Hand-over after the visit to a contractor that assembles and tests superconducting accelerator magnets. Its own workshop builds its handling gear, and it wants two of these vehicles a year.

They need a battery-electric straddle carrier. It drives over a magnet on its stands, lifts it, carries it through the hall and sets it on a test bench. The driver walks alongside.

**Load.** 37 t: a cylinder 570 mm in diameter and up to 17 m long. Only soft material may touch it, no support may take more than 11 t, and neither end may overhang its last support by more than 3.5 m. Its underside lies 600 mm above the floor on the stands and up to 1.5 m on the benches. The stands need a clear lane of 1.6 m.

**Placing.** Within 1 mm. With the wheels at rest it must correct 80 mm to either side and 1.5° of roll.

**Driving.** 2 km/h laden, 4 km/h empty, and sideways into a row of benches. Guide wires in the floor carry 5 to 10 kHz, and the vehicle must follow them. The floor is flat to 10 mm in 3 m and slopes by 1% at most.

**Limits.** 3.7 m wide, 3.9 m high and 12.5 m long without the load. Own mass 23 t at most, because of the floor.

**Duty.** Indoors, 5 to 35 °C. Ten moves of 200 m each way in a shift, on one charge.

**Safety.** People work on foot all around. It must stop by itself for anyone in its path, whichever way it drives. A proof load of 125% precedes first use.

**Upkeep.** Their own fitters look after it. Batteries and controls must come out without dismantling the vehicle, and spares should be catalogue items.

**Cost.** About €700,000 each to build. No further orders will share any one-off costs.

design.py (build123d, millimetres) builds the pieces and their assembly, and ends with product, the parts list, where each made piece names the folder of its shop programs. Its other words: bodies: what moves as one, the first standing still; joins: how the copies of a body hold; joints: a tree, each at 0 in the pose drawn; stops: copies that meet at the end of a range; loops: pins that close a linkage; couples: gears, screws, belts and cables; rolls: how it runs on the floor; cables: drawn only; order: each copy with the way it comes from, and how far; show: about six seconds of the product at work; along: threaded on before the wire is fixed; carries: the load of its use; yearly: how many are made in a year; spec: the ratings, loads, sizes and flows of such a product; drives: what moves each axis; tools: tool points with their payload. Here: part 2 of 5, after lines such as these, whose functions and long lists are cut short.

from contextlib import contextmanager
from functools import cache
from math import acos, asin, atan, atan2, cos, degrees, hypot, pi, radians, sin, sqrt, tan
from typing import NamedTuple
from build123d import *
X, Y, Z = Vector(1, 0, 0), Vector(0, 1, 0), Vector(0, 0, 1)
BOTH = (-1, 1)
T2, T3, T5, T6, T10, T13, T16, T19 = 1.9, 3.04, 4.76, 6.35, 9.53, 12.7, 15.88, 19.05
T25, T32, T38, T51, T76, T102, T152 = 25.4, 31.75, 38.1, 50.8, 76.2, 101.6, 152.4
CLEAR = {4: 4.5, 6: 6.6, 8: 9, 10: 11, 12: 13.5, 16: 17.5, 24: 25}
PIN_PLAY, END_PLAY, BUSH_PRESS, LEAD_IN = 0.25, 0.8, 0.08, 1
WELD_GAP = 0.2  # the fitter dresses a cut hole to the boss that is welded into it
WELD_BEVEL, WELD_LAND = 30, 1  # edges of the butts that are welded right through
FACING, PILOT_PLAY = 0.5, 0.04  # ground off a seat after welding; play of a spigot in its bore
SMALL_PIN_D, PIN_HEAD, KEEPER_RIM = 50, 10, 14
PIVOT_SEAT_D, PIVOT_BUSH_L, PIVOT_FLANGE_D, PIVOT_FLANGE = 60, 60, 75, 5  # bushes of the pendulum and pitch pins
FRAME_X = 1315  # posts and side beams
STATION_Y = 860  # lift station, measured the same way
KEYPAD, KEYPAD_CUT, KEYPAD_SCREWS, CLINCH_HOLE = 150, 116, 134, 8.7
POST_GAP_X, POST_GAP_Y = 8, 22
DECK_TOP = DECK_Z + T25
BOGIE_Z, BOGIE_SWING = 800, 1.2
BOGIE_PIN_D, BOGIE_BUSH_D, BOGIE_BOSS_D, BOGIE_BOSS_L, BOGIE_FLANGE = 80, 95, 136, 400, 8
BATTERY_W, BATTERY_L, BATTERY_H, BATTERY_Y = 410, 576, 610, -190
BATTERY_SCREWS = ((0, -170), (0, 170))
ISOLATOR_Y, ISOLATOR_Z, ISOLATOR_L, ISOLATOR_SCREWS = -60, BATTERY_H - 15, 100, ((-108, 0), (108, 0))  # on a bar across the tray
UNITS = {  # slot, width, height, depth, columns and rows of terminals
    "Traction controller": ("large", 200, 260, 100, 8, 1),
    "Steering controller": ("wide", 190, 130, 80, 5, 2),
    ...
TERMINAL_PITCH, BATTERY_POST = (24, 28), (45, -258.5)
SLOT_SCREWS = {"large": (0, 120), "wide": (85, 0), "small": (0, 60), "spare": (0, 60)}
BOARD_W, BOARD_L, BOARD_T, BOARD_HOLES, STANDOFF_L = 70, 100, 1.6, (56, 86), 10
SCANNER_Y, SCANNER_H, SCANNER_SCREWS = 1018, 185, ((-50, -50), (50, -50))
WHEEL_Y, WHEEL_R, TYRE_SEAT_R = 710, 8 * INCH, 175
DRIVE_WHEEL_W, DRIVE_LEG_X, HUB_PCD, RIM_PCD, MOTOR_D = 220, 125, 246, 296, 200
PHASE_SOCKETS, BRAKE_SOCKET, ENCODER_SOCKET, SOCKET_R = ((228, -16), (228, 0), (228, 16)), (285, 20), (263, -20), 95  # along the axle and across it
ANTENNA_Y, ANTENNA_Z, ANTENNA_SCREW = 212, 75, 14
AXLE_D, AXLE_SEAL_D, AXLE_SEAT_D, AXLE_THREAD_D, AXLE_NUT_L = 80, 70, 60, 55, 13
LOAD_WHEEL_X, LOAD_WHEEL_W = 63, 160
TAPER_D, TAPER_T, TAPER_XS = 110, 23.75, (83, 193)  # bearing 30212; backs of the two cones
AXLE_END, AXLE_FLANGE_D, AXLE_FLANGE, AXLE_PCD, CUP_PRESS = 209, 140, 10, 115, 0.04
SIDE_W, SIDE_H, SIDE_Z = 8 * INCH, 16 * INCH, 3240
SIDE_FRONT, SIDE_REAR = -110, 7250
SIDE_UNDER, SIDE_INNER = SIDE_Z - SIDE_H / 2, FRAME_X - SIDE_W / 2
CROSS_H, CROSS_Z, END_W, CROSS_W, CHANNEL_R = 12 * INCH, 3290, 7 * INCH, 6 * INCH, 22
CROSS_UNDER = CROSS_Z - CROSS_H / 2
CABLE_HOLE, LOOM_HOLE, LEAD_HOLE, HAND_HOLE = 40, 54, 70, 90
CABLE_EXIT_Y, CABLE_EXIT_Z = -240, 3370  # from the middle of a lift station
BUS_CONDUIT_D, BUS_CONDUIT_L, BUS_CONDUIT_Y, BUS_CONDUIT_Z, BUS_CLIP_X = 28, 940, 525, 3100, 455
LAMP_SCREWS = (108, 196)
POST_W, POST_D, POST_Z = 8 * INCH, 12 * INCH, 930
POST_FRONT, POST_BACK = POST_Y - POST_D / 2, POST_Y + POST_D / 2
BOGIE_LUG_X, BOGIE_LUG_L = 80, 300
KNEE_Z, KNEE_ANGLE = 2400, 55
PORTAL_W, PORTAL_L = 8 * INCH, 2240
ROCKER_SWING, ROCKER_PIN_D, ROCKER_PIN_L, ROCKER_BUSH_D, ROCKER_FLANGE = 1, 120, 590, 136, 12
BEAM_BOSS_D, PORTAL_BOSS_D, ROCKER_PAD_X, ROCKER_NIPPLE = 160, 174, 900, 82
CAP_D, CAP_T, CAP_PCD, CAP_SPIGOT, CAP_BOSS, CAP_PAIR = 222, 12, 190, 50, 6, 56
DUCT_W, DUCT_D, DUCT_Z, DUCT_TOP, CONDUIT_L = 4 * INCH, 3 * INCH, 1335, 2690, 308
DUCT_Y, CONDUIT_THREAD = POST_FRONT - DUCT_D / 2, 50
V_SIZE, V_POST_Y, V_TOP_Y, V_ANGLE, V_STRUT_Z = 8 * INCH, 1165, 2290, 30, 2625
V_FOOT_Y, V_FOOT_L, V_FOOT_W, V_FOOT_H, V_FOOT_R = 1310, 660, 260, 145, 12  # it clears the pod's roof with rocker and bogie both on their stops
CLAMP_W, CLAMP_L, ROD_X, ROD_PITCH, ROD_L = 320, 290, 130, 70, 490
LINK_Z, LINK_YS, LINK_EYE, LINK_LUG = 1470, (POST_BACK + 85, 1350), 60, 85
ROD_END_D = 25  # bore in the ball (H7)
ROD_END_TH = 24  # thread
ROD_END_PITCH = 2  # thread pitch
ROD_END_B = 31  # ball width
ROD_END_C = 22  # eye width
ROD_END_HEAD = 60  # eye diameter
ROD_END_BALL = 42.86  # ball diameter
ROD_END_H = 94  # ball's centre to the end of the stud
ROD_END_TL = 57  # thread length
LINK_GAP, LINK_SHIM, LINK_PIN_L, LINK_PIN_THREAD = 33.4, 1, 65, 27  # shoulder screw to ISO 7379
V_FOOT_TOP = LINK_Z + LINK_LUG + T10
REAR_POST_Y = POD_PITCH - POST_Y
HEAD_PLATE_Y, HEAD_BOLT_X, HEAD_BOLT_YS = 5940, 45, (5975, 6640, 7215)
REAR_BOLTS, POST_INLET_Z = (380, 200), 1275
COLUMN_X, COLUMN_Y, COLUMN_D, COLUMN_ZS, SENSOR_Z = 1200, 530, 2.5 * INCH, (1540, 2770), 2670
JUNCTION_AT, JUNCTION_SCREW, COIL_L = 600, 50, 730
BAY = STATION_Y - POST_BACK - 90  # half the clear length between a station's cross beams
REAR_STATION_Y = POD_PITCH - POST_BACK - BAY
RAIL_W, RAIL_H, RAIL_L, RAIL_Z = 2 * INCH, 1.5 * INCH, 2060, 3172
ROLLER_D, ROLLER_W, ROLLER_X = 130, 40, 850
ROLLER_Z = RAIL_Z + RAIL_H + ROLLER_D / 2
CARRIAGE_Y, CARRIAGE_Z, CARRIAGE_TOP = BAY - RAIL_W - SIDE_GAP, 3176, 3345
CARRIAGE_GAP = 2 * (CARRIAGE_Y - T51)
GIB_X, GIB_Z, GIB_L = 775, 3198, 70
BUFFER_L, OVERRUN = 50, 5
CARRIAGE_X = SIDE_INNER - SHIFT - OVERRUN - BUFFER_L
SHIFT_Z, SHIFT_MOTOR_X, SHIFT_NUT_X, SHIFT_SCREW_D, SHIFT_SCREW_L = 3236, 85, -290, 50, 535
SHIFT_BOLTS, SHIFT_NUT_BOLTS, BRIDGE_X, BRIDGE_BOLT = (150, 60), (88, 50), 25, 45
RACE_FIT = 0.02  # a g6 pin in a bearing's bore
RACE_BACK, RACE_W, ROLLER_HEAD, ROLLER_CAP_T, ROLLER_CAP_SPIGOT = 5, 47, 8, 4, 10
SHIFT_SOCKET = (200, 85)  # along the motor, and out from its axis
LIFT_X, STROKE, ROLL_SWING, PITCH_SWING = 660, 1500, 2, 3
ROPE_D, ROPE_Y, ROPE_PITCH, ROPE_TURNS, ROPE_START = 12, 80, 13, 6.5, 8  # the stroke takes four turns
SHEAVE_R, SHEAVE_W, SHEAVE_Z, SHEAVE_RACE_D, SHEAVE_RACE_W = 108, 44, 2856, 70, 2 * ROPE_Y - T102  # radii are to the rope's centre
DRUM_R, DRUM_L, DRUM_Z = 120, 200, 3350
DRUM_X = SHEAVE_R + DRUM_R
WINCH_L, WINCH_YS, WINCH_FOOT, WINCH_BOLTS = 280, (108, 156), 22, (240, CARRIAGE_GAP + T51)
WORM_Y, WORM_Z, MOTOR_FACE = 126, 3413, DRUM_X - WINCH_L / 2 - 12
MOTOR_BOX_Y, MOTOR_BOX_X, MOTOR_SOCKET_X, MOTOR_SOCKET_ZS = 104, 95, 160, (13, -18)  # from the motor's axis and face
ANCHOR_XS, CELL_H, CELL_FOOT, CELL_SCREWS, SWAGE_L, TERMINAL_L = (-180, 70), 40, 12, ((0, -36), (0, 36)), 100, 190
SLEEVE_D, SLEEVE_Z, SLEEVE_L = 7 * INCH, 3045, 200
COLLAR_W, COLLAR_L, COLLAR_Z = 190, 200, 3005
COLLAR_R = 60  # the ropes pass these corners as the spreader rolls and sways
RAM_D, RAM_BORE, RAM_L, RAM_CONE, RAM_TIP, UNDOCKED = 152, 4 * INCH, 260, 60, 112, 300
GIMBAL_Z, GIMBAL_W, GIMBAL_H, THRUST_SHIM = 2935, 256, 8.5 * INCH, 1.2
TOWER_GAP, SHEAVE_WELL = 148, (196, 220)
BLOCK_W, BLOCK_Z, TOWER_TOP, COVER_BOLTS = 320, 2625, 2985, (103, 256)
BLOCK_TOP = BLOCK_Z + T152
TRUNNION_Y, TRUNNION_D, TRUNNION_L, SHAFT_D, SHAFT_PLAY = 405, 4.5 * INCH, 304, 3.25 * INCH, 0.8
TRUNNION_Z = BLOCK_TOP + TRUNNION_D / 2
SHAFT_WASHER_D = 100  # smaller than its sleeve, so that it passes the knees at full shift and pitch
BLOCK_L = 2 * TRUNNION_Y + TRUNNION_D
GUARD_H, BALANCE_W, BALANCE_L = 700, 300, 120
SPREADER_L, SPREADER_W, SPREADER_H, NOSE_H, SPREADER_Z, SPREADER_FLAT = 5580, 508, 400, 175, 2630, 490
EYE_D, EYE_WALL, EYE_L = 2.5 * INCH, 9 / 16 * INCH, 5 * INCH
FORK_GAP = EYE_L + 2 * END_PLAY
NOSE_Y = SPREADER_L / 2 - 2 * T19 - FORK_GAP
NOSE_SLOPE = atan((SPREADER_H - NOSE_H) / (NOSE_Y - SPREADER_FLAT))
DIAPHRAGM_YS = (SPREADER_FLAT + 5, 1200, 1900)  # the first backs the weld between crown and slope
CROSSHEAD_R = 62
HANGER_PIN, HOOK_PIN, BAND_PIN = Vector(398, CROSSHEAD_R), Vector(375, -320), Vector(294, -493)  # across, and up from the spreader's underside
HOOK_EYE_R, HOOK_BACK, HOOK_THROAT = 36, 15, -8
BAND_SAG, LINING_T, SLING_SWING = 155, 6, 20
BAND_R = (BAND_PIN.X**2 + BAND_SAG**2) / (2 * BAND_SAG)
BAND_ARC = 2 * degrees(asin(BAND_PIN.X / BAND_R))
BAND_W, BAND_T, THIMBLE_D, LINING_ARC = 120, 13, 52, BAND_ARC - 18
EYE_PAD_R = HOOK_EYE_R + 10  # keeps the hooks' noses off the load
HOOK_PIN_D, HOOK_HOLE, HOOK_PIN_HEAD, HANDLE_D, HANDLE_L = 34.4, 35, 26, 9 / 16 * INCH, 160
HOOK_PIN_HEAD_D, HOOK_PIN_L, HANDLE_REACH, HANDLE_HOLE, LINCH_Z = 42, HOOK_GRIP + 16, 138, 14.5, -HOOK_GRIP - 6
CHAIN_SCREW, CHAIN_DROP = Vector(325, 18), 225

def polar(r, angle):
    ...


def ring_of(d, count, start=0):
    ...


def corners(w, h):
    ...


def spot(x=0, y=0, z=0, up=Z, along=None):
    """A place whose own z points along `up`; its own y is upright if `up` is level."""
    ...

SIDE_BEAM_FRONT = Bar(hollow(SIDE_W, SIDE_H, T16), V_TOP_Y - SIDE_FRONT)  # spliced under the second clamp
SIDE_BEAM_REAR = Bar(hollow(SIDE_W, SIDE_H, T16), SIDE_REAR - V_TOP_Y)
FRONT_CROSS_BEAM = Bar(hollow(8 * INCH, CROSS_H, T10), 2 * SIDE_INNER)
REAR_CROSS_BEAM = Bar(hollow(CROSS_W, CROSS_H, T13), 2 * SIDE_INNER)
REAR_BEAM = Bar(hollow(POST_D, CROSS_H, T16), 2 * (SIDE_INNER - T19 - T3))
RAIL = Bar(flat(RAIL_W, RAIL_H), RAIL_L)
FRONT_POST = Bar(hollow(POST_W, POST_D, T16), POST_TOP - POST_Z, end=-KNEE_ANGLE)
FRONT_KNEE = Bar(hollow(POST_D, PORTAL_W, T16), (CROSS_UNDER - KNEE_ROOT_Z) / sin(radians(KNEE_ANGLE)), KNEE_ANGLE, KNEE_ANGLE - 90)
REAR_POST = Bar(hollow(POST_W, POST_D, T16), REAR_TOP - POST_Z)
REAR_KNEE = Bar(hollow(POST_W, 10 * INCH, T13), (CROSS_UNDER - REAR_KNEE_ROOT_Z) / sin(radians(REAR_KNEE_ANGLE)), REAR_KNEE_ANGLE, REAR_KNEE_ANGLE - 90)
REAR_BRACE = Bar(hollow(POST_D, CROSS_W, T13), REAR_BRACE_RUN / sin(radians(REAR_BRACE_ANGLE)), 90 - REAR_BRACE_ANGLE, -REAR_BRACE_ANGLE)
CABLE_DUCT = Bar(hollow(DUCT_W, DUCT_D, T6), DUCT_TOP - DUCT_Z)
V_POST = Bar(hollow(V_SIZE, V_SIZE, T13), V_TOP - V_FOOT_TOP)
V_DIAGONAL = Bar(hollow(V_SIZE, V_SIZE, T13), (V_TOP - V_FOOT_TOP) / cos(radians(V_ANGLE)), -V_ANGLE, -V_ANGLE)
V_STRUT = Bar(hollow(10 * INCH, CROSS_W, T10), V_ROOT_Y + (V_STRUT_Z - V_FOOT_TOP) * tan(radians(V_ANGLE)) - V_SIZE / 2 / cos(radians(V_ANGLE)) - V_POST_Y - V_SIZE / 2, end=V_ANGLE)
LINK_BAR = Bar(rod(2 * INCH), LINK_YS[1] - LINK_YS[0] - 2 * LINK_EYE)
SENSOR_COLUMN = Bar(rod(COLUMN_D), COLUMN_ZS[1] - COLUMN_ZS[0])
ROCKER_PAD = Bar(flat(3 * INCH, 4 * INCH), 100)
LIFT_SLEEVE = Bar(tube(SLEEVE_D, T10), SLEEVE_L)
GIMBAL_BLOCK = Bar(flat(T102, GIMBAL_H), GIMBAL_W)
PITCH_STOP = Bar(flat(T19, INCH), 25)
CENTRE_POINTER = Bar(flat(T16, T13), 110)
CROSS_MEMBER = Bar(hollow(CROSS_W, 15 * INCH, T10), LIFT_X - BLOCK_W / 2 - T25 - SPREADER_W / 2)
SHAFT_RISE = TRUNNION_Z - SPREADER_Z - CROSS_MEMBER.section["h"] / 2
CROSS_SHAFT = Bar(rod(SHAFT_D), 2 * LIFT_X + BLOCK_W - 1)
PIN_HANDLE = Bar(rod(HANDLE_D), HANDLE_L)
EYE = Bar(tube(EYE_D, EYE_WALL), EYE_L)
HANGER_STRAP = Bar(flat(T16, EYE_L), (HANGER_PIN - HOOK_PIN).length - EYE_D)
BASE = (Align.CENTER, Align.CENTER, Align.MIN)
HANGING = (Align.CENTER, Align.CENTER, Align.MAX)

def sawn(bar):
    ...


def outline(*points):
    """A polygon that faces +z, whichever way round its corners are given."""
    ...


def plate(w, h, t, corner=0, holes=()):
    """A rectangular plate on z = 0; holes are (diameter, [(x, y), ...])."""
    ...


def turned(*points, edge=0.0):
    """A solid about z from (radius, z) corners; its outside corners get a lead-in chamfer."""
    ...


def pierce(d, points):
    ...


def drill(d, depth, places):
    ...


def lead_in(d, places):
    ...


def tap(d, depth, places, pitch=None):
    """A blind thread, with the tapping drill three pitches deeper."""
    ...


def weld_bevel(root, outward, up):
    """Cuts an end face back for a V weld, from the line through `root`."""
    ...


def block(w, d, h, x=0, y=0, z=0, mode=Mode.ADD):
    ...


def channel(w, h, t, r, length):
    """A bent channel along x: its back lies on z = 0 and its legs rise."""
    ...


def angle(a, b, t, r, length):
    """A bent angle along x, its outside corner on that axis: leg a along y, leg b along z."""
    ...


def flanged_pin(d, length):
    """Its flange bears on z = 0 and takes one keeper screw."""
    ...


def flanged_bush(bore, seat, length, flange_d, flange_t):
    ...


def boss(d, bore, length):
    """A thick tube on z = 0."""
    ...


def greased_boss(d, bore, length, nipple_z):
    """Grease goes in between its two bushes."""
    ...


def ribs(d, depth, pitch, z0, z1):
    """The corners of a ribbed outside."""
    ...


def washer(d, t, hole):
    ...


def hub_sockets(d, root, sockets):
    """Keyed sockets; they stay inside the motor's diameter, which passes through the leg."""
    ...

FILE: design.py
def make_traction_brake():
    with BuildPart() as brake:
        add(turned((15.5, 271), (82, 271), (82, 335), (15.5, 335), edge=2))
        hub_sockets(12, 70, [BRAKE_SOCKET])
    return brake.part


def make_traction_encoder():
    """A ring between motor and brake."""
    with BuildPart() as encoder:
        add(turned((15.5, 255), (74, 255), (74, 271), (15.5, 271)))
        hub_sockets(12, 60, [ENCODER_SOCKET])
    return encoder.part


def make_drive_rim():
    half = DRIVE_WHEEL_W / 2
    with BuildPart() as rim:
        add(turned((135.05, -30), (163, -30), (163, -half), (TYRE_SEAT_R, -half), (TYRE_SEAT_R, half), (163, half), (163, -10), (135.05, -10)))
        drill(CLEAR[12], 20, [(x, y, -10) for x, y in ring_of(RIM_PCD, 6)])
    return rim.part


def tyre(z0, z1):
    return turned((TYRE_SEAT_R, z0), (WHEEL_R, z0 + 6), (WHEEL_R, z1 - 6), (TYRE_SEAT_R, z1))


def make_drive_tyre():
    return tyre(-DRIVE_WHEEL_W / 2, DRIVE_WHEEL_W / 2)


def make_load_tyre():
    return tyre(LOAD_WHEEL_X, LOAD_WHEEL_X + LOAD_WHEEL_W)


def make_load_wheel():
    z0, z1, r = LOAD_WHEEL_X, LOAD_WHEEL_X + LOAD_WHEEL_W, (TAPER_D - CUP_PRESS) / 2
    s0, s1 = TAPER_XS[0] + TAPER_T, TAPER_XS[1] - TAPER_T
    return turned((r, z0), (75, z0), (82, z0 + 55), (152, z0 + 55), (160, z0), (TYRE_SEAT_R, z0), (TYRE_SEAT_R, z1), (160, z1), (152, z1 - 55), (82, z1 - 55), (75, z1), (r, z1), (r, s1), (r - 6, s1), (r - 6, s0), (r, s0))


def make_bearing_cup():
    return turned((45.45, 0), (TAPER_D / 2, 0), (TAPER_D / 2, 19), (50.5, 19))


def make_bearing_cone():
    return turned((AXLE_SEAT_D / 2, 1.75), (45.87, 1.75), (50.45, 19), (44, TAPER_T), (AXLE_SEAT_D / 2, TAPER_T), edge=1)


def make_wheel_seal():
    return turned((AXLE_SEAL_D / 2, 0), (TAPER_D / 2, 0), (TAPER_D / 2, 12), (TAPER_D / 2 - 3, 12), (TAPER_D / 2 - 3, 3), (AXLE_SEAL_D / 2 + 3, 3), (AXLE_SEAL_D / 2 + 3, 9), (AXLE_SEAL_D / 2, 9))


def make_axle_nut():
    with BuildPart() as nut:
        with BuildSketch():
            Circle(37.5)
            Circle(AXLE_THREAD_D / 2, mode=Mode.SUBTRACT)
            with PolarLocations(37.5, 4):
                Rectangle(6, 7, mode=Mode.SUBTRACT)
        extrude(amount=AXLE_NUT_L)
    return nut.part


def make_hub_cap():
    r = TAPER_D / 2
    return turned((0, 3), (r + 3, 3), (r + 3, 0), (r, 0), (r, -12), (r - 2, -12), (r - 2, 1), (0, 1))


def make_guide_antenna():
    with BuildPart() as antenna:
        add(plate(200, 50, 40, 6))
        block(60, 50, 40, z=6, mode=Mode.SUBTRACT)  # a coil to each side
        drill(CLEAR[6], 6, [(s * ANTENNA_SCREW, 0, 6) for s in BOTH])
    return antenna.part


def make_scanner():
    with BuildPart() as scanner:
        add(plate(155, SCANNER_H, 75, 8))
        with Locations(spot(0, -SCANNER_H / 2, 75, Y)):
            Cylinder(72, 90, align=BASE)
            with Locations((0, 0, 90)):
                Cone(48, 68, 75, align=BASE)
        drill(8, 16, [spot(x, y, 0, -Z) for x, y in SCANNER_SCREWS])
    return scanner.part


def make_battery_tray():
    with BuildPart() as tray:
        block(BATTERY_W, BATTERY_L, BATTERY_H)
        block(BATTERY_W - 10, BATTERY_L - 10, BATTERY_H, z=20, mode=Mode.SUBTRACT)
        drill(25, BATTERY_W, [spot(BATTERY_W / 2, s * 200, BATTERY_H - 25, X) for s in BOTH])  # lifting holes
        drill(12, 19, [spot(x, y, 0, -Z) for x, y in BATTERY_SCREWS])
        block(BATTERY_W, ISOLATOR_L, 10, y=ISOLATOR_Y, z=ISOLATOR_Z - 10)
        drill(6, 10, [(x, ISOLATOR_Y + y, ISOLATOR_Z) for x, y in ISOLATOR_SCREWS])
    return tray.part


def make_battery_cells():
    """Two rows of twelve cells, linked in series."""
    with BuildPart() as cells:
        block(BATTERY_W - 10, BATTERY_L - 10, BATTERY_H - 75, z=20)
        with Locations((0, 0, BATTERY_H - 55)), GridLocations(200, 47, 2, 12):
            Box(194, 43, 10, align=BASE)
        with Locations(*[(s * (100 + 55 * (-1) ** k), 47 * (k - 5), BATTERY_H - 45) for s in BOTH for k in range(11)]):
            Box(24, 70, 12, align=BASE)
        block(114, 24, 12, y=-BATTERY_POST[1], z=BATTERY_H - 45)
        with Locations(*[(s * BATTERY_POST[0], BATTERY_POST[1], BATTERY_H - 45) for s in BOTH]):
            Cylinder(12, 15, align=BASE)
    return cells.part


def make_battery_isolator():
    """Its knob and the charging socket face up, under the lid."""
    with BuildPart() as unit:
        add(plate(240, ISOLATOR_L, 6, 4, [(CLEAR[6], ISOLATOR_SCREWS)]))
        add(plate(190, ISOLATOR_L, 52, 4))
        block(70, 50, 68, x=45)
        with Locations((-50, 0)):
            Cylinder(28, 58, align=BASE)
            Box(14, 54, 72, align=BASE)
    return unit.part


def make_electric_unit(name):
    """A cased unit on a base plate, with its terminals and sockets on the front."""
    slot, w, h, deep, columns, rows = UNITS[name]
    dx, dy = SLOT_SCREWS[slot]
    with BuildPart() as unit:
        add(plate(w, h, 6, 4, [(CLEAR[6], [(s * dx, s * dy) for s in BOTH])]))
        add(plate(w - 44 * bool(dx), h - 44 * bool(dy), deep - 10, 4))
        with GridLocations(*TERMINAL_PITCH, columns, rows):
            Box(20, 22, deep, align=BASE)
    return unit.part


def make_guide_board():
    return plate(BOARD_W, BOARD_L, BOARD_T, 0, [(4.3, corners(*BOARD_HOLES))])


def make_board_spacer():
    return washer(8, STANDOFF_L, 4.3)


# ---- Bought fittings on the pods
def make_stop_legend():
    return washer(72, 1, 22.3)


def make_stop_button():
    with BuildPart() as button:
        add(turned((0, -13), (11, -13), (11, 0), (15, 0), (15, 11), (9, 11), (9, 18), (20, 18), (20, 34), (0, 34)))
        fillet(button.edges().filter_by(GeomType.CIRCLE).sort_by(Axis.Z)[-1], 9)
    return button.part


def make_stop_contacts():
    with BuildPart() as contacts:
        add(turned((11, 0), (14.5, 0), (14.5, -14), (0, -14), (0, -12), (11, -12)))
        block(20, 38, 29, z=-43)
    return contacts.part


def make_keypad():
    with BuildPart() as keypad:
        add(plate(KEYPAD, KEYPAD, 6, 6, [(CLEAR[6], [(s * KEYPAD_SCREWS / 2, 0) for s in BOTH])]))
        with Locations((0, 0, -35)):
            add(plate(KEYPAD_CUT - 2, KEYPAD_CUT - 2, 35, 4))
        with GridLocations(50, 50, 2, 2):
            Cylinder(13, 12, align=BASE)
    return keypad.part


# ---- Top frame
def side_beam(bar, y0, inlet_y, station_y, inward):
    """Cables come in from below and leave through the inner wall, toward the carriage; a hand hole lies over each turn."""
    inlet, outlet = inlet_y - y0, station_y + CABLE_EXIT_Y - y0
    butt, outward = (0, -Z) if bar is SIDE_BEAM_REAR else (bar.length, Z)
    with BuildPart() as beam:
        add(sawn(bar))
        for up, size in ((X, SIDE_W), (-X, SIDE_W), (Y, SIDE_H), (-Y, SIDE_H)):
            weld_bevel(Z * butt + up * (size / 2 - T16 + WELD_LAND), outward, up)
        drill(LOOM_HOLE, T16, [spot(0, -SIDE_H / 2, inlet, -Y), spot(inward * SIDE_W / 2, CABLE_EXIT_Z - SIDE_Z, outlet, X * inward)])
        drill(HAND_HOLE, T16, [spot(0, SIDE_H / 2, z, Y) for z in (inlet, outlet)])
        if bar is SIDE_BEAM_REAR:
            drill(16, T16, [spot(s * HEAD_BOLT_X, -SIDE_H / 2, y - y0, -Y) for s in BOTH for y in HEAD_BOLT_YS])
            drill(16, T16, [spot(inward * SIDE_W / 2, CROSS_Z - SIDE_Z + z, REAR_POST_Y - y0 + y, X * inward) for y, z in corners(*REAR_BOLTS)])
    return beam.part


def make_side_beam_front_left():
    return side_beam(SIDE_BEAM_FRONT, SIDE_FRONT, DUCT_Y, STATION_Y, 1)


def make_side_beam_front_right():
    return side_beam(SIDE_BEAM_FRONT, SIDE_FRONT, DUCT_Y, STATION_Y, -1)


def make_side_beam_rear_left():
    return side_beam(SIDE_BEAM_REAR, V_TOP_Y, REAR_POST_Y, REAR_STATION_Y, 1)


def make_side_beam_rear_right():
    return side_beam(SIDE_BEAM_REAR, V_TOP_Y, REAR_POST_Y, REAR_STATION_Y, -1)


def make_grommet(hole, wall):
    r = hole / 2
    return turned((r - 3, 3), (r + 5, 3), (r + 5, 0), (r, 0), (r, -wall), (r + 1, -wall), (r - 1, -wall - 4), (r - 3, -wall - 4))


def make_hand_hole_plug():
    r = HAND_HOLE / 2
    return turned((0, 2), (r + 5, 2), (r + 5, 0), (r, 0), (r, -T16), (r + 1, -T16), (r - 1, -T16 - 4), (r - 4, -T16 - 4), (r - 4, -1), (0, -1))


def make_bus_conduit():
    bore = BUS_CONDUIT_D / 2 - 4
    return turned((bore, 0), *ribs(BUS_CONDUIT_D, 2, 12, 0, BUS_CONDUIT_L), (bore, BUS_CONDUIT_L))


def make_conduit_clip():
    drop = CROSS_UNDER - BUS_CONDUIT_Z
    with BuildPart() as clip:
        block(24, BUS_CONDUIT_D + 8, drop + BUS_CONDUIT_D / 2 + 4)
        drill(BUS_CONDUIT_D, 24, [spot(12, 0, drop, X)])
    return clip.part


def make_cable_saddle():
    """Grips a sensor's lead on the post, where it leaves the roof"""
    with BuildPart() as saddle:
        block(18, 36, 3)
        block(12, 10, POST_GAP_Y / 2 + 6)
        drill(6, 10, [spot(0, 5, POST_GAP_Y / 2, Y)])
    return saddle.part


def make_beam_cap():
    return plate(SIDE_W + 14, SIDE_H + 12, T10, 22, [(70, [(0, 0)]), (6, corners(*LAMP_SCREWS))])


def make_lamp_plate():
    return plate(LAMP_SCREWS[0] + 24, LAMP_SCREWS[1] + 24, T3, 4, [(20.5, [(0, 0)]), (CLEAR[6], corners(*LAMP_SCREWS))])


def make_amber_lamp():
    with BuildPart() as lamp:
        add(plate(82, 82, 45, 22))
        fillet(lamp.edges().group_by(Axis.Z)[-1], 18)
        Cylinder(10, 16, align=HANGING)
    return lamp.part


def make_end_beam_half():
    with BuildPart() as half:
        add(channel(CROSS_H, END_W / 2, T10, CHANNEL_R, 2 * SIDE_INNER))
        drill(BEAM_BOSS_D + WELD_GAP, T10, [(0, 0, T10)])
    return half.part


def make_end_beam_face():
    with BuildPart() as half:
        add(make_end_beam_half())
        drill(CLEAR[12], T10, [(x, y, T10) for x, y in ring_of(CAP_PCD, 4)])
    return half.part


def make_cap_ring():
    """Welded inside the end beam, it gives the cap's bolts their thread"""
    with BuildPart() as ring:
        add(washer(CAP_D + 8, T16, BEAM_BOSS_D + 3))
        drill(12, T16, [(x, y, T16) for x, y in ring_of(CAP_PCD, 4)])
    return ring.part


def make_beam_boss():
    return boss(BEAM_BOSS_D, ROCKER_PIN_D, END_W)  # its welds are dressed flush under the cap


def make_front_cross_beam():
    """Two tie rods of each V frame pass through it."""
    middle = STATION_Y + BAY + FRONT_CROSS_BEAM.section["w"] / 2
    with BuildPart() as beam:
        add(sawn(FRONT_CROSS_BEAM))
        drill(26, T10, [spot(V_POST_Y + k * ROD_PITCH - middle, e * CROSS_H / 2, SIDE_INNER + s * (FRAME_X - ROD_X), Y * e) for k in (0.5, 1.5) for s in BOTH for e in BOTH])
    return beam.part


def make_rear_cross_beam():
    return sawn(REAR_CROSS_BEAM)


def make_track_rail():
    with BuildPart() as rail:
        add(sawn(RAIL))
        drill(16, RAIL_H, [spot(0, RAIL_H / 2, RAIL_L / 2 + BRIDGE_X + s * BRIDGE_BOLT, Y) for s in BOTH])
    return rail.part


def make_keeper_rail():
    return sawn(RAIL)


# ---- Front portal and its rocker
PORTAL_BOSS_Y = SIDE_FRONT + END_W + ROCKER_FLANGE + END_PLAY
PORTAL_BOSS_L = STATION_Y - BAY - END_W - ROCKER_FLANGE - END_PLAY - PORTAL_BOSS_Y


def make_portal_half():
    with BuildPart() as half:
        add(channel(CROSS_H, PORTAL_W / 2, T10, CHANNEL_R, PORTAL_L))
        drill(PORTAL_BOSS_D + WELD_GAP, T10, [(0, 0, T10)])
    return half.part


def make_portal_doubler():
    return plate(PORTAL_L - 40, 130, T25)  # backs the seam and doubles the flange


def make_portal_cap():
    return plate(PORTAL_W, CROSS_H, T10, CHANNEL_R + T10)


def make_portal_boss():
    return greased_boss(PORTAL_BOSS_D, ROCKER_BUSH_D, PORTAL_BOSS_L, ROCKER_NIPPLE)


def make_rocker_pad():
    return sawn(ROCKER_PAD)


def make_grease_nipple():
    with BuildPart() as nipple:
        add(turned((0, -5.5), (3, -5.5), (3, 3), (2.45, 4.4), (2.45, 5.8), (3.25, 6.8), (3.25, 7.9), (1.6, 10.5), (0, 10.5)))
        hexagon(7, 0, 3)
    return nipple.part


def make_rocker_bush():
    return flanged_bush(ROCKER_PIN_D, ROCKER_BUSH_D, 70, BEAM_BOSS_D, ROCKER_FLANGE)


def make_rocker_pin():
    r = (ROCKER_PIN_D - PIN_PLAY) / 2
    with BuildPart() as pin:
        add(turned((0, 0), (r, 0), (r, -ROCKER_PIN_L), (0, -ROCKER_PIN_L), edge=1))
        tap(12, 26, [(s * CAP_PAIR / 2, 0, 0) for s in BOTH])
    return pin.part


def make_rocker_cap():
    r = (ROCKER_PIN_D - PIN_PLAY) / 2
    with BuildPart() as cap:
        add(turned((0, CAP_T + CAP_BOSS), (50, CAP_T + CAP_BOSS), (50, CAP_T), (CAP_D / 2, CAP_T), (CAP_D / 2, 0), (r, 0), (r, -CAP_SPIGOT), (0, -CAP_SPIGOT), edge=1))
        drill(CLEAR[12], CAP_T, [(x, y, CAP_T) for x, y in ring_of(CAP_PCD, 4)])
        drill(10, CAP_T, [(x, y, CAP_T) for x, y in ring_of(CAP_PCD, 4, 45)])  # jacking threads, which draw the pin
        drill(CLEAR[12], CAP_T + CAP_BOSS + CAP_SPIGOT, [(s * CAP_PAIR / 2, 0, CAP_T + CAP_BOSS) for s in BOTH])
    return cap.part


def make_front_post():
    return sawn(FRONT_POST)


def make_post_cap():
    with BuildPart() as cap:
        with BuildSketch() as plan:
            Rectangle(POST_W / cos(radians(KNEE_ANGLE)) - 16, POST_D - 4)
            chamfer(plan.vertices(), 22)
        extrude(amount=T10)
    return cap.part


def make_front_knee():
    return sawn(FRONT_KNEE)


def make_cable_duct():
    return sawn(CABLE_DUCT)


def make_duct_cap():
    return plate(DUCT_W, DUCT_D, T10, 2 * T6, [(CONDUIT_THREAD, [(0, 0)])])


def make_conduit():
    r = CONDUIT_THREAD / 2
    return turned((r - 2.5, -T10), (r, -T10), (r, 0), *ribs(62, 4, 12, 0, CONDUIT_L), (24, CONDUIT_L), (24, 8), (r - 2.5, 8))


def make_post_foot():
    return plate(POST_W + 26, POST_D + 26, T25, 20)


def make_bogie_lug():
    """Its sole meets a pad on the deck at each end of the pod's swing"""
    sole = (BOGIE_Z - DECK_TOP - T13 - BOGIE_LUG_L / 2 * sin(radians(BOGIE_SWING))) / cos(radians(BOGIE_SWING))
    with BuildPart() as piece:
        with BuildSketch():
            with Locations((0, -sole)):
                Rectangle(BOGIE_LUG_L, sole + POST_Z - T25 - BOGIE_Z, align=(Align.CENTER, Align.MIN))
            Circle((BOGIE_BOSS_D + WELD_GAP) / 2, mode=Mode.SUBTRACT)
        extrude(amount=T38)
    return piece.part


def make_bogie_boss():
    return greased_boss(BOGIE_BOSS_D, BOGIE_BUSH_D, BOGIE_BOSS_L, BOGIE_BOSS_L / 2)


def make_bogie_bush():
    return flanged_bush(BOGIE_PIN_D, BOGIE_BUSH_D, 80, 118, BOGIE_FLANGE)


# ---- V frames and their links
def rod_places():
    return [(s * ROD_X, ROD_PITCH * (k - 1.5)) for s in BOTH for k in range(4)]


def make_v_post():
    return sawn(V_POST)


def make_v_diagonal():
    return sawn(V_DIAGONAL)


def make_v_strut():
    return sawn(V_STRUT)


def make_v_foot():
    with BuildPart() as foot:
        add(channel(V_FOOT_W, V_FOOT_H, T10, V_FOOT_R, V_FOOT_L))
        drill(56, V_FOOT_W, [spot(LINK_YS[1] - V_FOOT_Y, V_FOOT_W / 2, V_FOOT_TOP - LINK_Z, Y)])  # the link's bolt goes in here
    return foot.part


def make_lower_clamp():
    return plate(CLAMP_W, CLAMP_L, T32, 10, [(CLEAR[24], rod_places())])


def make_upper_clamp():
    return plate(CLAMP_W, CLAMP_L, T25, 10, [(24, rod_places())])


def make_link_lug():
    with BuildPart() as piece:
        with BuildSketch():
            Circle(38)
            Rectangle(LINK_LUG, 76, align=(Align.MIN, Align.CENTER))
            Circle(ROD_END_D / 2, mode=Mode.SUBTRACT)
        extrude(amount=T16)
    return piece.part


def make_link_bar():
    with BuildPart() as bar:
        add(sawn(LINK_BAR))
        tap(ROD_END_TH, 45, [spot(up=-Z), spot(z=LINK_BAR.length)], ROD_END_PITCH)
    return bar.part


def make_rod_end_body():
    with BuildPart() as body:
        with Locations(Location((0, 0, 0), (90, 0, 0))):
            Cylinder(ROD_END_HEAD / 2, ROD_END_C)
        fillet(body.edges().filter_by(GeomType.CIRCLE), ROD_END_C * 0.15)
        with BuildSketch(Plane.XZ):  # half of the neck and stud, turned about z
            with BuildLine():
                Polyline((0, -ROD_END_BALL / 4 - ROD_END_HEAD / 4), (ROD_END_TH * 0.58, -ROD_END_BALL / 4 - ROD_END_HEAD / 4), (ROD_END_TH * 0.56, -ROD_END_HEAD / 2 - ROD_END_PITCH), (ROD_END_TH / 2, ROD_END_TL - ROD_END_H), (ROD_END_TH / 2, ROD_END_PITCH - ROD_END_H), (ROD_END_TH / 2 - ROD_END_PITCH * 0.7, -ROD_END_H), (0, -ROD_END_H), close=True)
            make_face()
        revolve(axis=Axis.Z)
        with Locations(Location((0, ROD_END_C / 2, 0), (90, 0, 0)), Location((0, -ROD_END_C / 2, 0), (90, 0, 0))):
            Cylinder(ROD_END_BALL * 0.35 + ROD_END_HEAD * 0.15, ROD_END_C * 0.1, mode=Mode.SUBTRACT)  # the race lies a little below the eye's faces
        Sphere(ROD_END_BALL / 2 + 0.03, mode=Mode.SUBTRACT)
    return body.part


def make_rod_end_ball():
    with BuildPart() as ball:
        Sphere(ROD_END_BALL / 2)
        Box(ROD_END_BALL, ROD_END_B, ROD_END_BALL, mode=Mode.INTERSECT)
        with Locations(Location((0, 0, 0), (90, 0, 0))):
            Cylinder(ROD_END_D / 2, ROD_END_B, mode=Mode.SUBTRACT)
    return ball.part


def make_link_pin():
    r, tip = (ROD_END_D - PILOT_PLAY) / 2, -LINK_PIN_L - LINK_PIN_THREAD
    with BuildPart() as pin:
        add(turned((0, 16), (18, 16), (18, 0), (r, 0), (r, -LINK_PIN_L), (10, -LINK_PIN_L), (10, tip), (0, tip), edge=0.5))
        hexagon(12, 6, 16, Mode.SUBTRACT)
    return pin.part


def make_link_shim():
    return washer(35, LINK_SHIM, ROD_END_D + 0.1)


# ---- Rear portal
def make_rear_post():
    with BuildPart() as post:
        add(sawn(REAR_POST))
        drill(LOOM_HOLE, T16, [spot(0, POST_D / 2, POST_INLET_Z - POST_Z, Y)])  # cable inlet inside the pod
    return post.part


def make_rear_knee():
    return sawn(REAR_KNEE)


def make_rear_brace():
    with BuildPart() as brace:
        add(sawn(REAR_BRACE))
        drill(6, T13, [spot(-POST_D / 2, 0, JUNCTION_AT + s * JUNCTION_SCREW, -X) for s in BOTH])
    return brace.part


def make_rear_beam():
    return sawn(REAR_BEAM)


def make_rear_flange():
    return plate(REAR_BOLTS[0] + 66, CROSS_H, T19, 10, [(CLEAR[16], corners(*REAR_BOLTS))])


def make_flange_shim():
    """Its gauge is chosen to fill the gap that welding leaves"""
    return plate(REAR_BOLTS[0] + 66, REAR_BOLTS[1] + 40, T3, 10, [(CLEAR[16], corners(*REAR_BOLTS))])


def make_head_plate():
    middle = (HEAD_PLATE_Y + SIDE_REAR - 2) / 2
    holes = [(CLEAR[16], [(s * HEAD_BOLT_X, y - middle) for s in BOTH for y in HEAD_BOLT_YS]), (LEAD_HOLE, [(0, REAR_POST_Y - middle)])]
    return plate(POST_W + 20, 2 * (middle - HEAD_PLATE_Y), T25, 10, holes)


# ---- Sensor columns
def make_sensor_column():
    with BuildPart() as column:
        add(sawn(SENSOR_COLUMN))
        tap(16, 28, [spot(up=-Z), spot(z=SENSOR_COLUMN.length)])
    return column.part


def make_column_bracket():
    reach = COLUMN_Y - POST_BACK
    with BuildPart() as bracket:
        with BuildSketch():
            outline((-36, -30), (45, -reach), (95, -reach), (95, -10), (30, 36), (-36, 36))
            Circle(CLEAR[16] / 2, mode=Mode.SUBTRACT)
        extrude(amount=T19)
    return bracket.part


def make_sensor_head():
    with BuildPart() as head:
        block(90, 78, 150, z=-75)
        with BuildSketch(Plane.XZ):
            outline((-40, 20), (-40, -60), (-165, -195), (-195, -195), (-245, -60), (-245, 130), (-200, 130))
            with Locations((-165, -75)):
                RegularPolygon(52, 3, rotation=-90, mode=Mode.SUBTRACT)
        extrude(amount=20, both=True)
        with Locations(spot(-205, 0, 30, Y), spot(-180, 0, -165, Y)):
            Cylinder(30, 70)
        Cylinder(COLUMN_D / 2 + 0.05, 150, mode=Mode.SUBTRACT)
        drill(12, 20, [spot(45, 0, 0, X)])
    return head.part


def make_coiled_lead():
    return turned((0, -COIL_L), *ribs(40, 9, 16, -COIL_L, -100), (5, -100), (5, 10), (0, 10))


def make_junction_box():
    with BuildPart() as box:
        add(plate(100, 2 * JUNCTION_SCREW + 20, 6, 5, [(CLEAR[6], [(0, s * JUNCTION_SCREW) for s in BOTH])]))
        add(plate(116, 76, 60, 6))
        with Locations(*[spot(0, s * 15, 35, X) for s in BOTH]):
            Cylinder(8, 140)
    return box.part

# ---- Shift carriage
def make_carriage_side():
    with BuildPart() as side:
        with BuildSketch():
            Rectangle(2 * CARRIAGE_X, CARRIAGE_TOP - CARRIAGE_Z, align=(Align.CENTER, Align.MIN))
            pierce(SMALL_PIN_D, [(s * ROLLER_X, ROLLER_Z - CARRIAGE_Z) for s in BOTH])
            pierce(20, [(s * GIB_X, GIB_Z - CARRIAGE_Z) for s in BOTH])
        extrude(amount=T51)
        lead_in(SMALL_PIN_D, [(s * ROLLER_X, ROLLER_Z - CARRIAGE_Z, T51) for s in BOTH])
        tap(16, 28, [spot(s * (LIFT_X + DRUM_X) + e * WINCH_BOLTS[0] / 2, CARRIAGE_TOP - CARRIAGE_Z, T51 / 2, Y) for s in BOTH for e in BOTH])
    return side.part


def make_carriage_end():
    return plate(CARRIAGE_GAP, 120, T19, 0, [(10, [(0, 0)])])


def rope_anchors():
    return [(-SHEAVE_R, e * ROPE_Y) for e in BOTH]


def make_anchor_plate():
    """It holds the sleeve and the dead ends of both ropes; the live falls pass its open side."""
    with BuildPart() as piece:
        with BuildSketch():
            with Locations((sum(ANCHOR_XS) / 2, 0)):
                Rectangle(ANCHOR_XS[1] - ANCHOR_XS[0], 2 * CARRIAGE_Y - 30)
            Circle((SLEEVE_D + WELD_GAP) / 2, mode=Mode.SUBTRACT)
            pierce(30, rope_anchors())
        extrude(amount=T38)
        tap(8, 16, [(x + u, y + v, T38) for x, y in rope_anchors() for u, v in CELL_SCREWS])
    return piece.part


def make_nut_plate():
    with BuildPart() as piece:
        add(plate(CARRIAGE_GAP, 130, T25, 0, [(74, [(0, 0)]), (10, corners(*SHIFT_NUT_BOLTS))]))
        block(SHIFT_SCREW_D + 4, 80, T25, y=40, mode=Mode.SUBTRACT)  # the screw drops in here
    return piece.part


def make_lift_sleeve():
    return sawn(LIFT_SLEEVE)


def make_roller_pin():
    """A bolt through it draws the cap against the roller's race, and the race against the carriage."""
    r, length = (SMALL_PIN_D - RACE_FIT) / 2, T51 + RACE_W - ROLLER_CAP_SPIGOT - 1
    return turned((CLEAR[12] / 2, ROLLER_HEAD), (34, ROLLER_HEAD), (34, 0), (r, 0), (r, LEAD_IN - length), (r - LEAD_IN, -length), (CLEAR[12] / 2, -length))


def make_roller_cap_blank():
    r = (SMALL_PIN_D + CUP_PRESS) / 2
    return turned((0, ROLLER_CAP_T), (34, ROLLER_CAP_T), (34, 0), (r, 0), (r, -ROLLER_CAP_SPIGOT), (0, -ROLLER_CAP_SPIGOT), edge=0.5)


def make_roller_cap():
    with BuildPart() as cap:
        add(make_roller_cap_blank())
        drill(12, ROLLER_CAP_T + ROLLER_CAP_SPIGOT, [(0, 0, ROLLER_CAP_T)])
    return cap.part


def make_track_roller():
    return turned((35.05, 0), (ROLLER_D / 2, 0), (ROLLER_D / 2, ROLLER_W), (35.05, ROLLER_W), edge=1)


def make_roller_race():
    back, front = -RACE_BACK, RACE_W - RACE_BACK
    return turned((SMALL_PIN_D / 2, back), (45, back), (45, -0.05), (35, -0.05), (35, ROLLER_W + 0.05), (45, ROLLER_W + 0.05), (45, front), (SMALL_PIN_D / 2, front))


def make_buffer():
    return turned((0, -T19), (5, -T19), (5, 0), (25, 0), (25, BUFFER_L), (0, BUFFER_L))


def bridge_bolts():
    return corners(2 * BRIDGE_BOLT, 2 * BAY - RAIL_W)


def make_bridge():
    return plate(150, 2 * BAY - 2, T32, 10, [(CLEAR[16], bridge_bolts())])


def make_bridge_upright():
    with BuildPart() as upright:
        with BuildSketch():
            Rectangle(240, 2 * (SHIFT_Z - RAIL_Z))
            SlotCenterPoint((0, 50), (0, 0), SHIFT_SCREW_D + 12, mode=Mode.SUBTRACT)
            pierce(12, corners(*SHIFT_BOLTS))
        extrude(amount=T32)
    return upright.part


def make_shift_motor():
    """Thrust bearing, planetary gear, motor, brake and absolute encoder in line."""
    with BuildPart() as motor:
        add(plate(185, 105, 20, 10, [(CLEAR[12], corners(*SHIFT_BOLTS))]))
        add(turned((0, 20), (50, 20), (50, 120), (62, 120), (62, 280), (50, 280), (50, 325), (29, 325), (29, 355), (0, 355)))
        block(60, 50, 70, y=70, z=45)  # geared cam switch: it cuts the drive 2 past each end of the range, before the buffers
        with Locations(spot(0, 0, SHIFT_SOCKET[0], -X)):
            Cylinder(13, SHIFT_SOCKET[1], align=BASE)
        drill(SHIFT_SCREW_D + 0.1, 80.05, [spot(up=-Z)])
    return motor.part


def make_shift_screw():
    return turned((0, 80), (SHIFT_SCREW_D / 2, 80), (SHIFT_SCREW_D / 2, -SHIFT_SCREW_L), (0, -SHIFT_SCREW_L), edge=1)


def flanged_nut(bore, d, length, spigot, flange_d, flange_t, hole, points):
    """Its flange bears on z = 0."""
    with BuildPart() as nut:
        add(boss(flange_d, d - 4, flange_t))
        with Locations((0, 0, -spigot)):
            add(boss(d, bore, length))
        drill(hole, flange_t, [(x, y, flange_t) for x, y in points])
    return nut.part


def make_shift_nut():
    return flanged_nut(SHIFT_SCREW_D, 72, 70, 54, 122, 14, CLEAR[10], corners(*SHIFT_NUT_BOLTS))


# ---- Winches, rope ends and gimbals
def make_winch_case():
    """Two side frames on feet, about the drum's axis; the worm gear lies in the one at +y."""
    inner, outer = WINCH_YS
    foot_z = CARRIAGE_TOP - DRUM_Z
    with BuildPart() as case:
        for e in BOTH:
            with Locations(spot(0, e * inner, 10, Y * e)):
                add(plate(WINCH_L, 260, outer - inner, 15))
            block(WINCH_L, CARRIAGE_Y - outer, WINCH_FOOT, y=e * (CARRIAGE_Y + outer - 2) / 2, z=foot_z)
        with Locations(*[spot(s * 124, 0, 122, Y) for s in BOTH]):
            Cylinder(12, 2 * inner)
        with Locations(spot(-WINCH_L / 2, WORM_Y, WORM_Z - DRUM_Z, -X)):
            Cylinder(75, DRUM_X - WINCH_L / 2 - MOTOR_FACE, align=BASE)
        block(60, outer - inner, 70, x=-WINCH_L / 2 - 30, y=-(inner + outer) / 2, z=30)  # geared cam switch for both ends of the stroke
        drill(100.1, 2 * outer - 20, [spot(0, outer - 10, 0, Y)])
        drill(CLEAR[16], WINCH_FOOT, [(x, y, foot_z + WINCH_FOOT) for x, y in corners(*WINCH_BOLTS)])
    return case.part


def make_winch_drum():
    """The planetary gear lies inside it."""
    barrel, flange = DRUM_R - ROPE_D / 2, DRUM_R + 1.5 * ROPE_D
    half = [(barrel, DRUM_L / 2), (flange, DRUM_L / 2), (flange, WINCH_YS[0] - 2), (50, WINCH_YS[0] - 2), (50, WINCH_YS[1] - 10.05), (0, WINCH_YS[1] - 10.05)]
    return turned(*[(r, e * z) for e in BOTH for r, z in half[::e]])


def make_lift_motor():
    """Motor, two brakes and encoder in line; the terminal box has a socket for power and one for the safety signals."""
    with BuildPart() as motor:
        add(turned((0, 0), (75, 0), (75, 250), (65, 250), (65, 380), (32, 380), (32, 420), (0, 420), edge=3))
        block(66, 70, 90, x=MOTOR_BOX_Y - 5, z=MOTOR_BOX_X - 45)
        for d, z in zip((36, 14), MOTOR_SOCKET_ZS):
            with Locations((MOTOR_BOX_Y, z, MOTOR_SOCKET_X)):
                Cylinder(d / 2, 25, align=HANGING)
    return motor.part


def make_load_cell():
    with BuildPart() as cell:
        with BuildSketch():
            SlotOverall(100, 50, rotation=90)
            pierce(CLEAR[8], CELL_SCREWS)
        extrude(amount=CELL_FOOT)
        Cylinder(24, CELL_H, align=BASE)
        drill(20, CELL_H, [(0, 0, CELL_H)])
    return cell.part


def make_rope_terminal():
    """Swaged on the rope; its thread sets the two ropes of a hoist to one length."""
    r = ROPE_D / 2
    return turned((r, 0), (10, 0), (12, 10), (12, SWAGE_L), (10, SWAGE_L), (10, TERMINAL_L), (0, TERMINAL_L), (0, SWAGE_L - 10), (r, SWAGE_L - 10))


def make_sheave():
    root, rim, bore = SHEAVE_R - ROPE_D / 2, SHEAVE_R + ROPE_D, SHEAVE_RACE_D / 2 - 3
    half = [(bore, SHEAVE_W / 2), (55, SHEAVE_W / 2), (65, 8), (root - 14, 8), (root - 4, 17), (rim, 17), (rim, 12), (SHEAVE_R - 2, 5.5)]
    with BuildPart() as sheave:
        add(turned(*[(r, e * z) for e in BOTH for r, z in half[::e]]))
        Torus(SHEAVE_R + 0.4, ROPE_D / 2 + 0.4, mode=Mode.SUBTRACT)
    return sheave.part


def make_sheave_race():
    r = SHEAVE_RACE_D / 2
    half = [(r - 3.05, SHEAVE_W / 2 + 0.05), (r, SHEAVE_W / 2 + 0.05), (r, SHEAVE_RACE_W / 2), (SMALL_PIN_D / 2, SHEAVE_RACE_W / 2)]
    return turned(*[(x, e * z) for e in BOTH for x, z in half[::e]])


def make_sheave_axle():
    """A bolt and washer on its end clamp both races against the gimbal block."""
    r, head, length = (SMALL_PIN_D - RACE_FIT) / 2, SHEAVE_RACE_D / 2 - 1, T102 + 2 * SHEAVE_RACE_W - 1
    with BuildPart() as axle:
        add(turned((0, PIN_HEAD), (head, PIN_HEAD), (head, 0), (r, 0), (r, -length), (0, -length), edge=LEAD_IN))
        tap(16, 36, [spot(0, 0, -length, -Z)])
    return axle.part


def make_sheave_washer():
    return washer(SHEAVE_RACE_D, T10, CLEAR[16])


def make_gimbal_block():
    """The sheaves' axle, about which the spreader rolls, crosses under the pitch pin."""
    middle = COLLAR_Z - GIMBAL_H / 2
    pitch_mouths = [spot(0, GIMBAL_Z - middle, GIMBAL_W * (e > 0), Z * e) for e in BOTH]
    axle_mouths = [spot(e * T102 / 2, SHEAVE_Z - middle, GIMBAL_W / 2, X * e) for e in BOTH]
    with BuildPart() as piece:
        add(sawn(GIMBAL_BLOCK))
        for d, length, mouths in ((PIVOT_SEAT_D, GIMBAL_W, pitch_mouths), (SMALL_PIN_D, T102, axle_mouths)):
            drill(d, length, mouths[:1])
            lead_in(d, mouths)
    return piece.part


def make_thrust_shim():
    return washer(PIVOT_FLANGE_D, THRUST_SHIM, PIVOT_SEAT_D + 0.2)


def make_ram_collar():
    return plate(COLLAR_W, COLLAR_L, T25, COLLAR_R)


def make_ram():
    """At the top of the stroke it docks in the sleeve and takes the side forces of driving and braking; undocked, the vehicle only creeps."""
    return turned((RAM_BORE / 2, 0), (RAM_D / 2, 0), (RAM_D / 2, RAM_L - RAM_CONE), (RAM_TIP / 2, RAM_L), (RAM_BORE / 2, RAM_L))


def make_pitch_pin():
    return flanged_pin(SMALL_PIN_D, BLOCK_W)


# ---- Lift blocks
def cover_bolts():
    return [(i * COVER_BOLTS[0], j * COVER_BOLTS[1] / 2) for i in (-1, 0, 1) for j in BOTH]


def make_lift_block():
    with BuildPart() as slab:
        add(plate(BLOCK_W, BLOCK_L, T152, 8))
        add(plate(*SHEAVE_WELL, T152, 6), mode=Mode.SUBTRACT)  # its edges keep the ropes in the sheaves' grooves
        tap(16, 30, [spot(x, y, 0, -Z) for x, y in cover_bolts()])
    return slab.part


def make_block_cover():
    return plate(2 * COVER_BOLTS[0] + 60, COVER_BOLTS[1] + 60, T5, 10, [(CLEAR[16], cover_bolts())])


def make_tower_cheek():
    top = TOWER_TOP - BLOCK_TOP
    with BuildPart() as cheek:
        with BuildSketch():
            outline((-320, 0), (320, 0), (320, 60), (190, top), (0, top + 15), (-190, top), (-320, 60))
            with Locations((0, GIMBAL_Z - BLOCK_TOP)):
                Circle(SMALL_PIN_D / 2, mode=Mode.SUBTRACT)
                pierce(8, [(SMALL_PIN_D / 2 + KEEPER_RIM, 0)])
        extrude(amount=T25)
        lead_in(SMALL_PIN_D, [(0, GIMBAL_Z - BLOCK_TOP, T25)])
    return cheek.part


def make_tower_wall():
    return plate(BLOCK_W - 2 * T25, TOWER_TOP - BLOCK_TOP, T19)


def make_pitch_stop():
    return sawn(PITCH_STOP)


def make_trunnion_sleeve():
    return boss(TRUNNION_D, SHAFT_D + SHAFT_PLAY, TRUNNION_L)


def make_sleeve_strap():
    return angle(BLOCK_L / 2 + T6 - TOWER_GAP - T19, TRUNNION_D + T6 + 35, T6, TRUNNION_D / 2, 80)


def make_shaft_washer():
    return washer(SHAFT_WASHER_D, T13, CLEAR[16])


def make_block_guard():
    return plate(BLOCK_W, GUARD_H, T10, 10)


# ---- Spreader
def web_height(y):
    return SPREADER_H - 2 * T16 - max(y - SPREADER_FLAT, 0) * tan(NOSE_SLOPE)


def flange(length, *ends):
    """A plate as wide as the spreader, bevelled at `ends`."""
    with BuildPart() as piece:
        add(plate(SPREADER_W, length, T16))
        for e in ends:
            weld_bevel((0, e * length / 2, WELD_LAND), Y * e, Z)
    return piece.part


def make_spreader_bottom():
    return flange(NOSE_Y, -1)  # butt-welded in the middle


def make_spreader_web():
    with BuildPart() as web:
        with BuildSketch():
            outline((0, 0), (NOSE_Y, 0), *[(y, web_height(y)) for y in (NOSE_Y, SPREADER_FLAT, 0)])
            pierce(SHAFT_D + 3, [(TRUNNION_Y, TRUNNION_Z - SPREADER_Z - T16)])
        extrude(amount=T13)
        for e in BOTH:
            weld_bevel((0, 0, T13 / 2 + e * WELD_LAND), -X, Z * e)
    return web.part


def make_spreader_crown():
    return flange(2 * SPREADER_FLAT, *BOTH)


def make_spreader_slope():
    return flange(slope_length(), -1)


def slope_length():
    return (NOSE_Y - SPREADER_FLAT) / cos(NOSE_SLOPE) - T16 * tan(NOSE_SLOPE)


def diaphragm(y):
    return plate(SPREADER_W - 2 * T13, web_height(y), T10, 12, [(60, [(0, 0)])])


def make_root_diaphragm():
    return diaphragm(DIAPHRAGM_YS[0])


def make_middle_diaphragm():
    return diaphragm(DIAPHRAGM_YS[1])


def make_nose_diaphragm():
    return diaphragm(DIAPHRAGM_YS[2])


def make_balance_plate():
    return plate(BALANCE_W, BALANCE_L, T25)


def make_centre_pointer():
    return sawn(CENTRE_POINTER)


def make_cross_member():
    return sawn(CROSS_MEMBER)


def make_cross_member_end():
    with BuildPart() as end:
        add(plate(CROSS_W - 6, CROSS_MEMBER.section["h"] - 6, T25, 16, [(SHAFT_D + SHAFT_PLAY, [(0, SHAFT_RISE)])]))
        lead_in(SHAFT_D + SHAFT_PLAY, [(0, SHAFT_RISE, T25)])
    return end.part


def make_cross_shaft():
    with BuildPart() as shaft:
        add(sawn(CROSS_SHAFT))
        tap(16, 36, [spot(up=-Z), spot(z=CROSS_SHAFT.length)])
    return shaft.part


def make_crosshead():
    shoulder = Vector(SPREADER_W / 2, NOSE_H) - HANGER_PIN
    touch = HANGER_PIN + Vector(polar(CROSSHEAD_R, degrees(atan2(shoulder.Y, shoulder.X) - acos(CROSSHEAD_R / shoulder.length))))
    with BuildPart() as head:
        with BuildSketch():
            with BuildLine():
                Polyline((touch.X, touch.Y), (SPREADER_W / 2, NOSE_H), (-SPREADER_W / 2, NOSE_H), (-touch.X, touch.Y))
                Line((-HANGER_PIN.X, 0), (HANGER_PIN.X, 0))
                for s in BOTH:
                    ThreePointArc((s * HANGER_PIN.X, 0), (s * (HANGER_PIN.X + CROSSHEAD_R), CROSSHEAD_R), (s * touch.X, touch.Y))
            make_face()
            pierce(HOOK_HOLE, [(s * HANGER_PIN.X, HANGER_PIN.Y) for s in BOTH])
            pierce(6, [(s * CHAIN_SCREW.X, CHAIN_SCREW.Y) for s in BOTH])
        extrude(amount=T19, dir=Z)
        lead_in(HOOK_HOLE, [(s * HANGER_PIN.X, HANGER_PIN.Y, T19) for s in BOTH])
    return head.part


def make_crosshead_spacer():
    return plate(SPREADER_W, FORK_GAP, T16)


# ---- Hangers, hooks and bands
def make_eye():
    return sawn(EYE)


def make_hanger_strap():
    return sawn(HANGER_STRAP)


def make_hanger_rib():
    with BuildPart() as rib:
        with BuildSketch():
            outline((T16 / 2, -15), (EYE_D / 2 + 6, -15), (T16 / 2 + 4, -170), (T16 / 2, -170))
            Circle(EYE_D / 2, mode=Mode.SUBTRACT)
        extrude(amount=T10)
    return rib.part


def make_hook_plate():
    half = (HOOK_PIN - BAND_PIN).length / 2
    back, throat = Vector(-HOOK_BACK, half), Vector(-HOOK_THROAT, half)
    outer, inner = Vector(0, half) + back.normalized() * HOOK_EYE_R, Vector(0, half) - throat.normalized() * HOOK_EYE_R
    with BuildPart() as hook:
        with BuildSketch():
            with BuildLine():
                ThreePointArc((outer.X, outer.Y), (HOOK_BACK + back.length + HOOK_EYE_R, 0), (outer.X, -outer.Y))
                ThreePointArc((inner.X, inner.Y), (HOOK_THROAT + throat.length - HOOK_EYE_R, 0), (inner.X, -inner.Y))
                for s in BOTH:
                    ThreePointArc((outer.X, s * outer.Y), (-HOOK_EYE_R, s * half), (inner.X, s * inner.Y))
            make_face()
            pierce(HOOK_HOLE, [(0, s * half) for s in BOTH])
        extrude(amount=T19, dir=Z)
        lead_in(HOOK_HOLE, [(0, s * half, T19) for s in BOTH])
    return hook.part


def make_hook_spacer():
    return plate(60, FORK_GAP, T13)


def strip(outer_r, t, width, arc):
    """A curved strip about y, hanging evenly below the axis."""
    with BuildPart() as piece:
        with BuildSketch(Plane.XZ):
            Circle(outer_r)
            Circle(outer_r - t, mode=Mode.SUBTRACT)
            Polygon((0, 0), polar(2 * outer_r, -90 - arc / 2), polar(2 * outer_r, -90 + arc / 2), align=None, mode=Mode.INTERSECT)
        extrude(amount=width / 2, both=True)
    return piece.part


def make_band():
    """Webbing with a sewn eye at each end."""
    with BuildPart() as band:
        add(strip(BAND_R + BAND_T / 2, BAND_T, BAND_W, BAND_ARC))
        with Locations(*[spot(s * BAND_PIN.X, 0, BAND_SAG - BAND_R, Y) for s in BOTH]):
            Cylinder((THIMBLE_D + BAND_T) / 2, BAND_W)
            Cylinder(THIMBLE_D / 2, BAND_W, mode=Mode.SUBTRACT)
    return band.part


def make_band_thimble():
    return boss(THIMBLE_D, HOOK_HOLE, EYE_L)


def make_band_lining():
    return strip(BAND_R - BAND_T / 2, LINING_T, BAND_W, LINING_ARC)


def make_eye_pad():
    """Covers the side of a band's eye that faces the load; the band's centre of curvature lies toward +y."""
    with BuildPart() as pad:
        with BuildSketch():
            Circle(EYE_PAD_R)
            Circle((THIMBLE_D + BAND_T) / 2, mode=Mode.SUBTRACT)
            with Locations((0, BAND_R)):
                Circle(BAND_R - BAND_T / 2, mode=Mode.INTERSECT)
        extrude(amount=BAND_W / 2, both=True)
    return pad.part


def make_hook_pin():
    r, head = HOOK_PIN_D / 2, HOOK_PIN_HEAD_D / 2
    with BuildPart() as pin:
        add(turned((0, HOOK_PIN_HEAD), (head, HOOK_PIN_HEAD), (head, 0), (r, 0), (r, -HOOK_PIN_L), (0, -HOOK_PIN_L), edge=LEAD_IN))
        drill(HANDLE_HOLE, 2 * head, [spot(head, 0, HOOK_PIN_HEAD / 2, X)])
        drill(6.2, 2 * head, [spot(head, 0, LINCH_Z, X)])
    return pin.part


def make_pin_handle():
    return sawn(PIN_HANDLE)


def make_linch_pin():
    return turned((0, -44), (3, -44), (3, 0), (5, 0), (5, 12), (0, 12), edge=0.5)


@cache
def make_pin_chain():
    """It hangs from an eye under a screw, at the origin, to a ring on the pin's handle."""
    reach, step, lift = HANGER_PIN.X - CHAIN_SCREW.X, 19, HOOK_PIN_HEAD / 2
    ring = Vector(reach, HANGER_PIN.Y - CHAIN_SCREW.Y - HANDLE_L + 30, lift)
    path = Edge.make_spline([Vector(0, -22, 1.5), Vector(5, -130, 8), Vector(reach / 2, 25 - CHAIN_DROP, lift), ring + Vector(-11, -3, 0)])
    count = round(path.length / step)
    with BuildPart() as chain:
        add(washer(16, 3, CLEAR[6]))
        block(5, 17, 3, y=-14.5)
        with Locations(spot(*ring, up=-Y)):
            add(washer(26, 3, HANDLE_D + 0.5))
        for k in range(count):
            a, b = path @ (k / count), path @ ((k + 1) / count)
            flat_way = (b - a).cross(Z)
            with BuildSketch(Plane((a + b) / 2, x_dir=b - a, z_dir=flat_way if (count - k) % 2 else flat_way.cross(b - a))):
                SlotOverall(step + 5, 12)
                SlotOverall(step - 2, 6, mode=Mode.SUBTRACT)
            extrude(amount=1.4, both=True)
    return chain.part


def make_pin_chain_mirrored():
    with BuildPart() as chain:
        add(make_pin_chain())
        mirror(about=Plane.YZ, mode=Mode.REPLACE)
    return chain.part
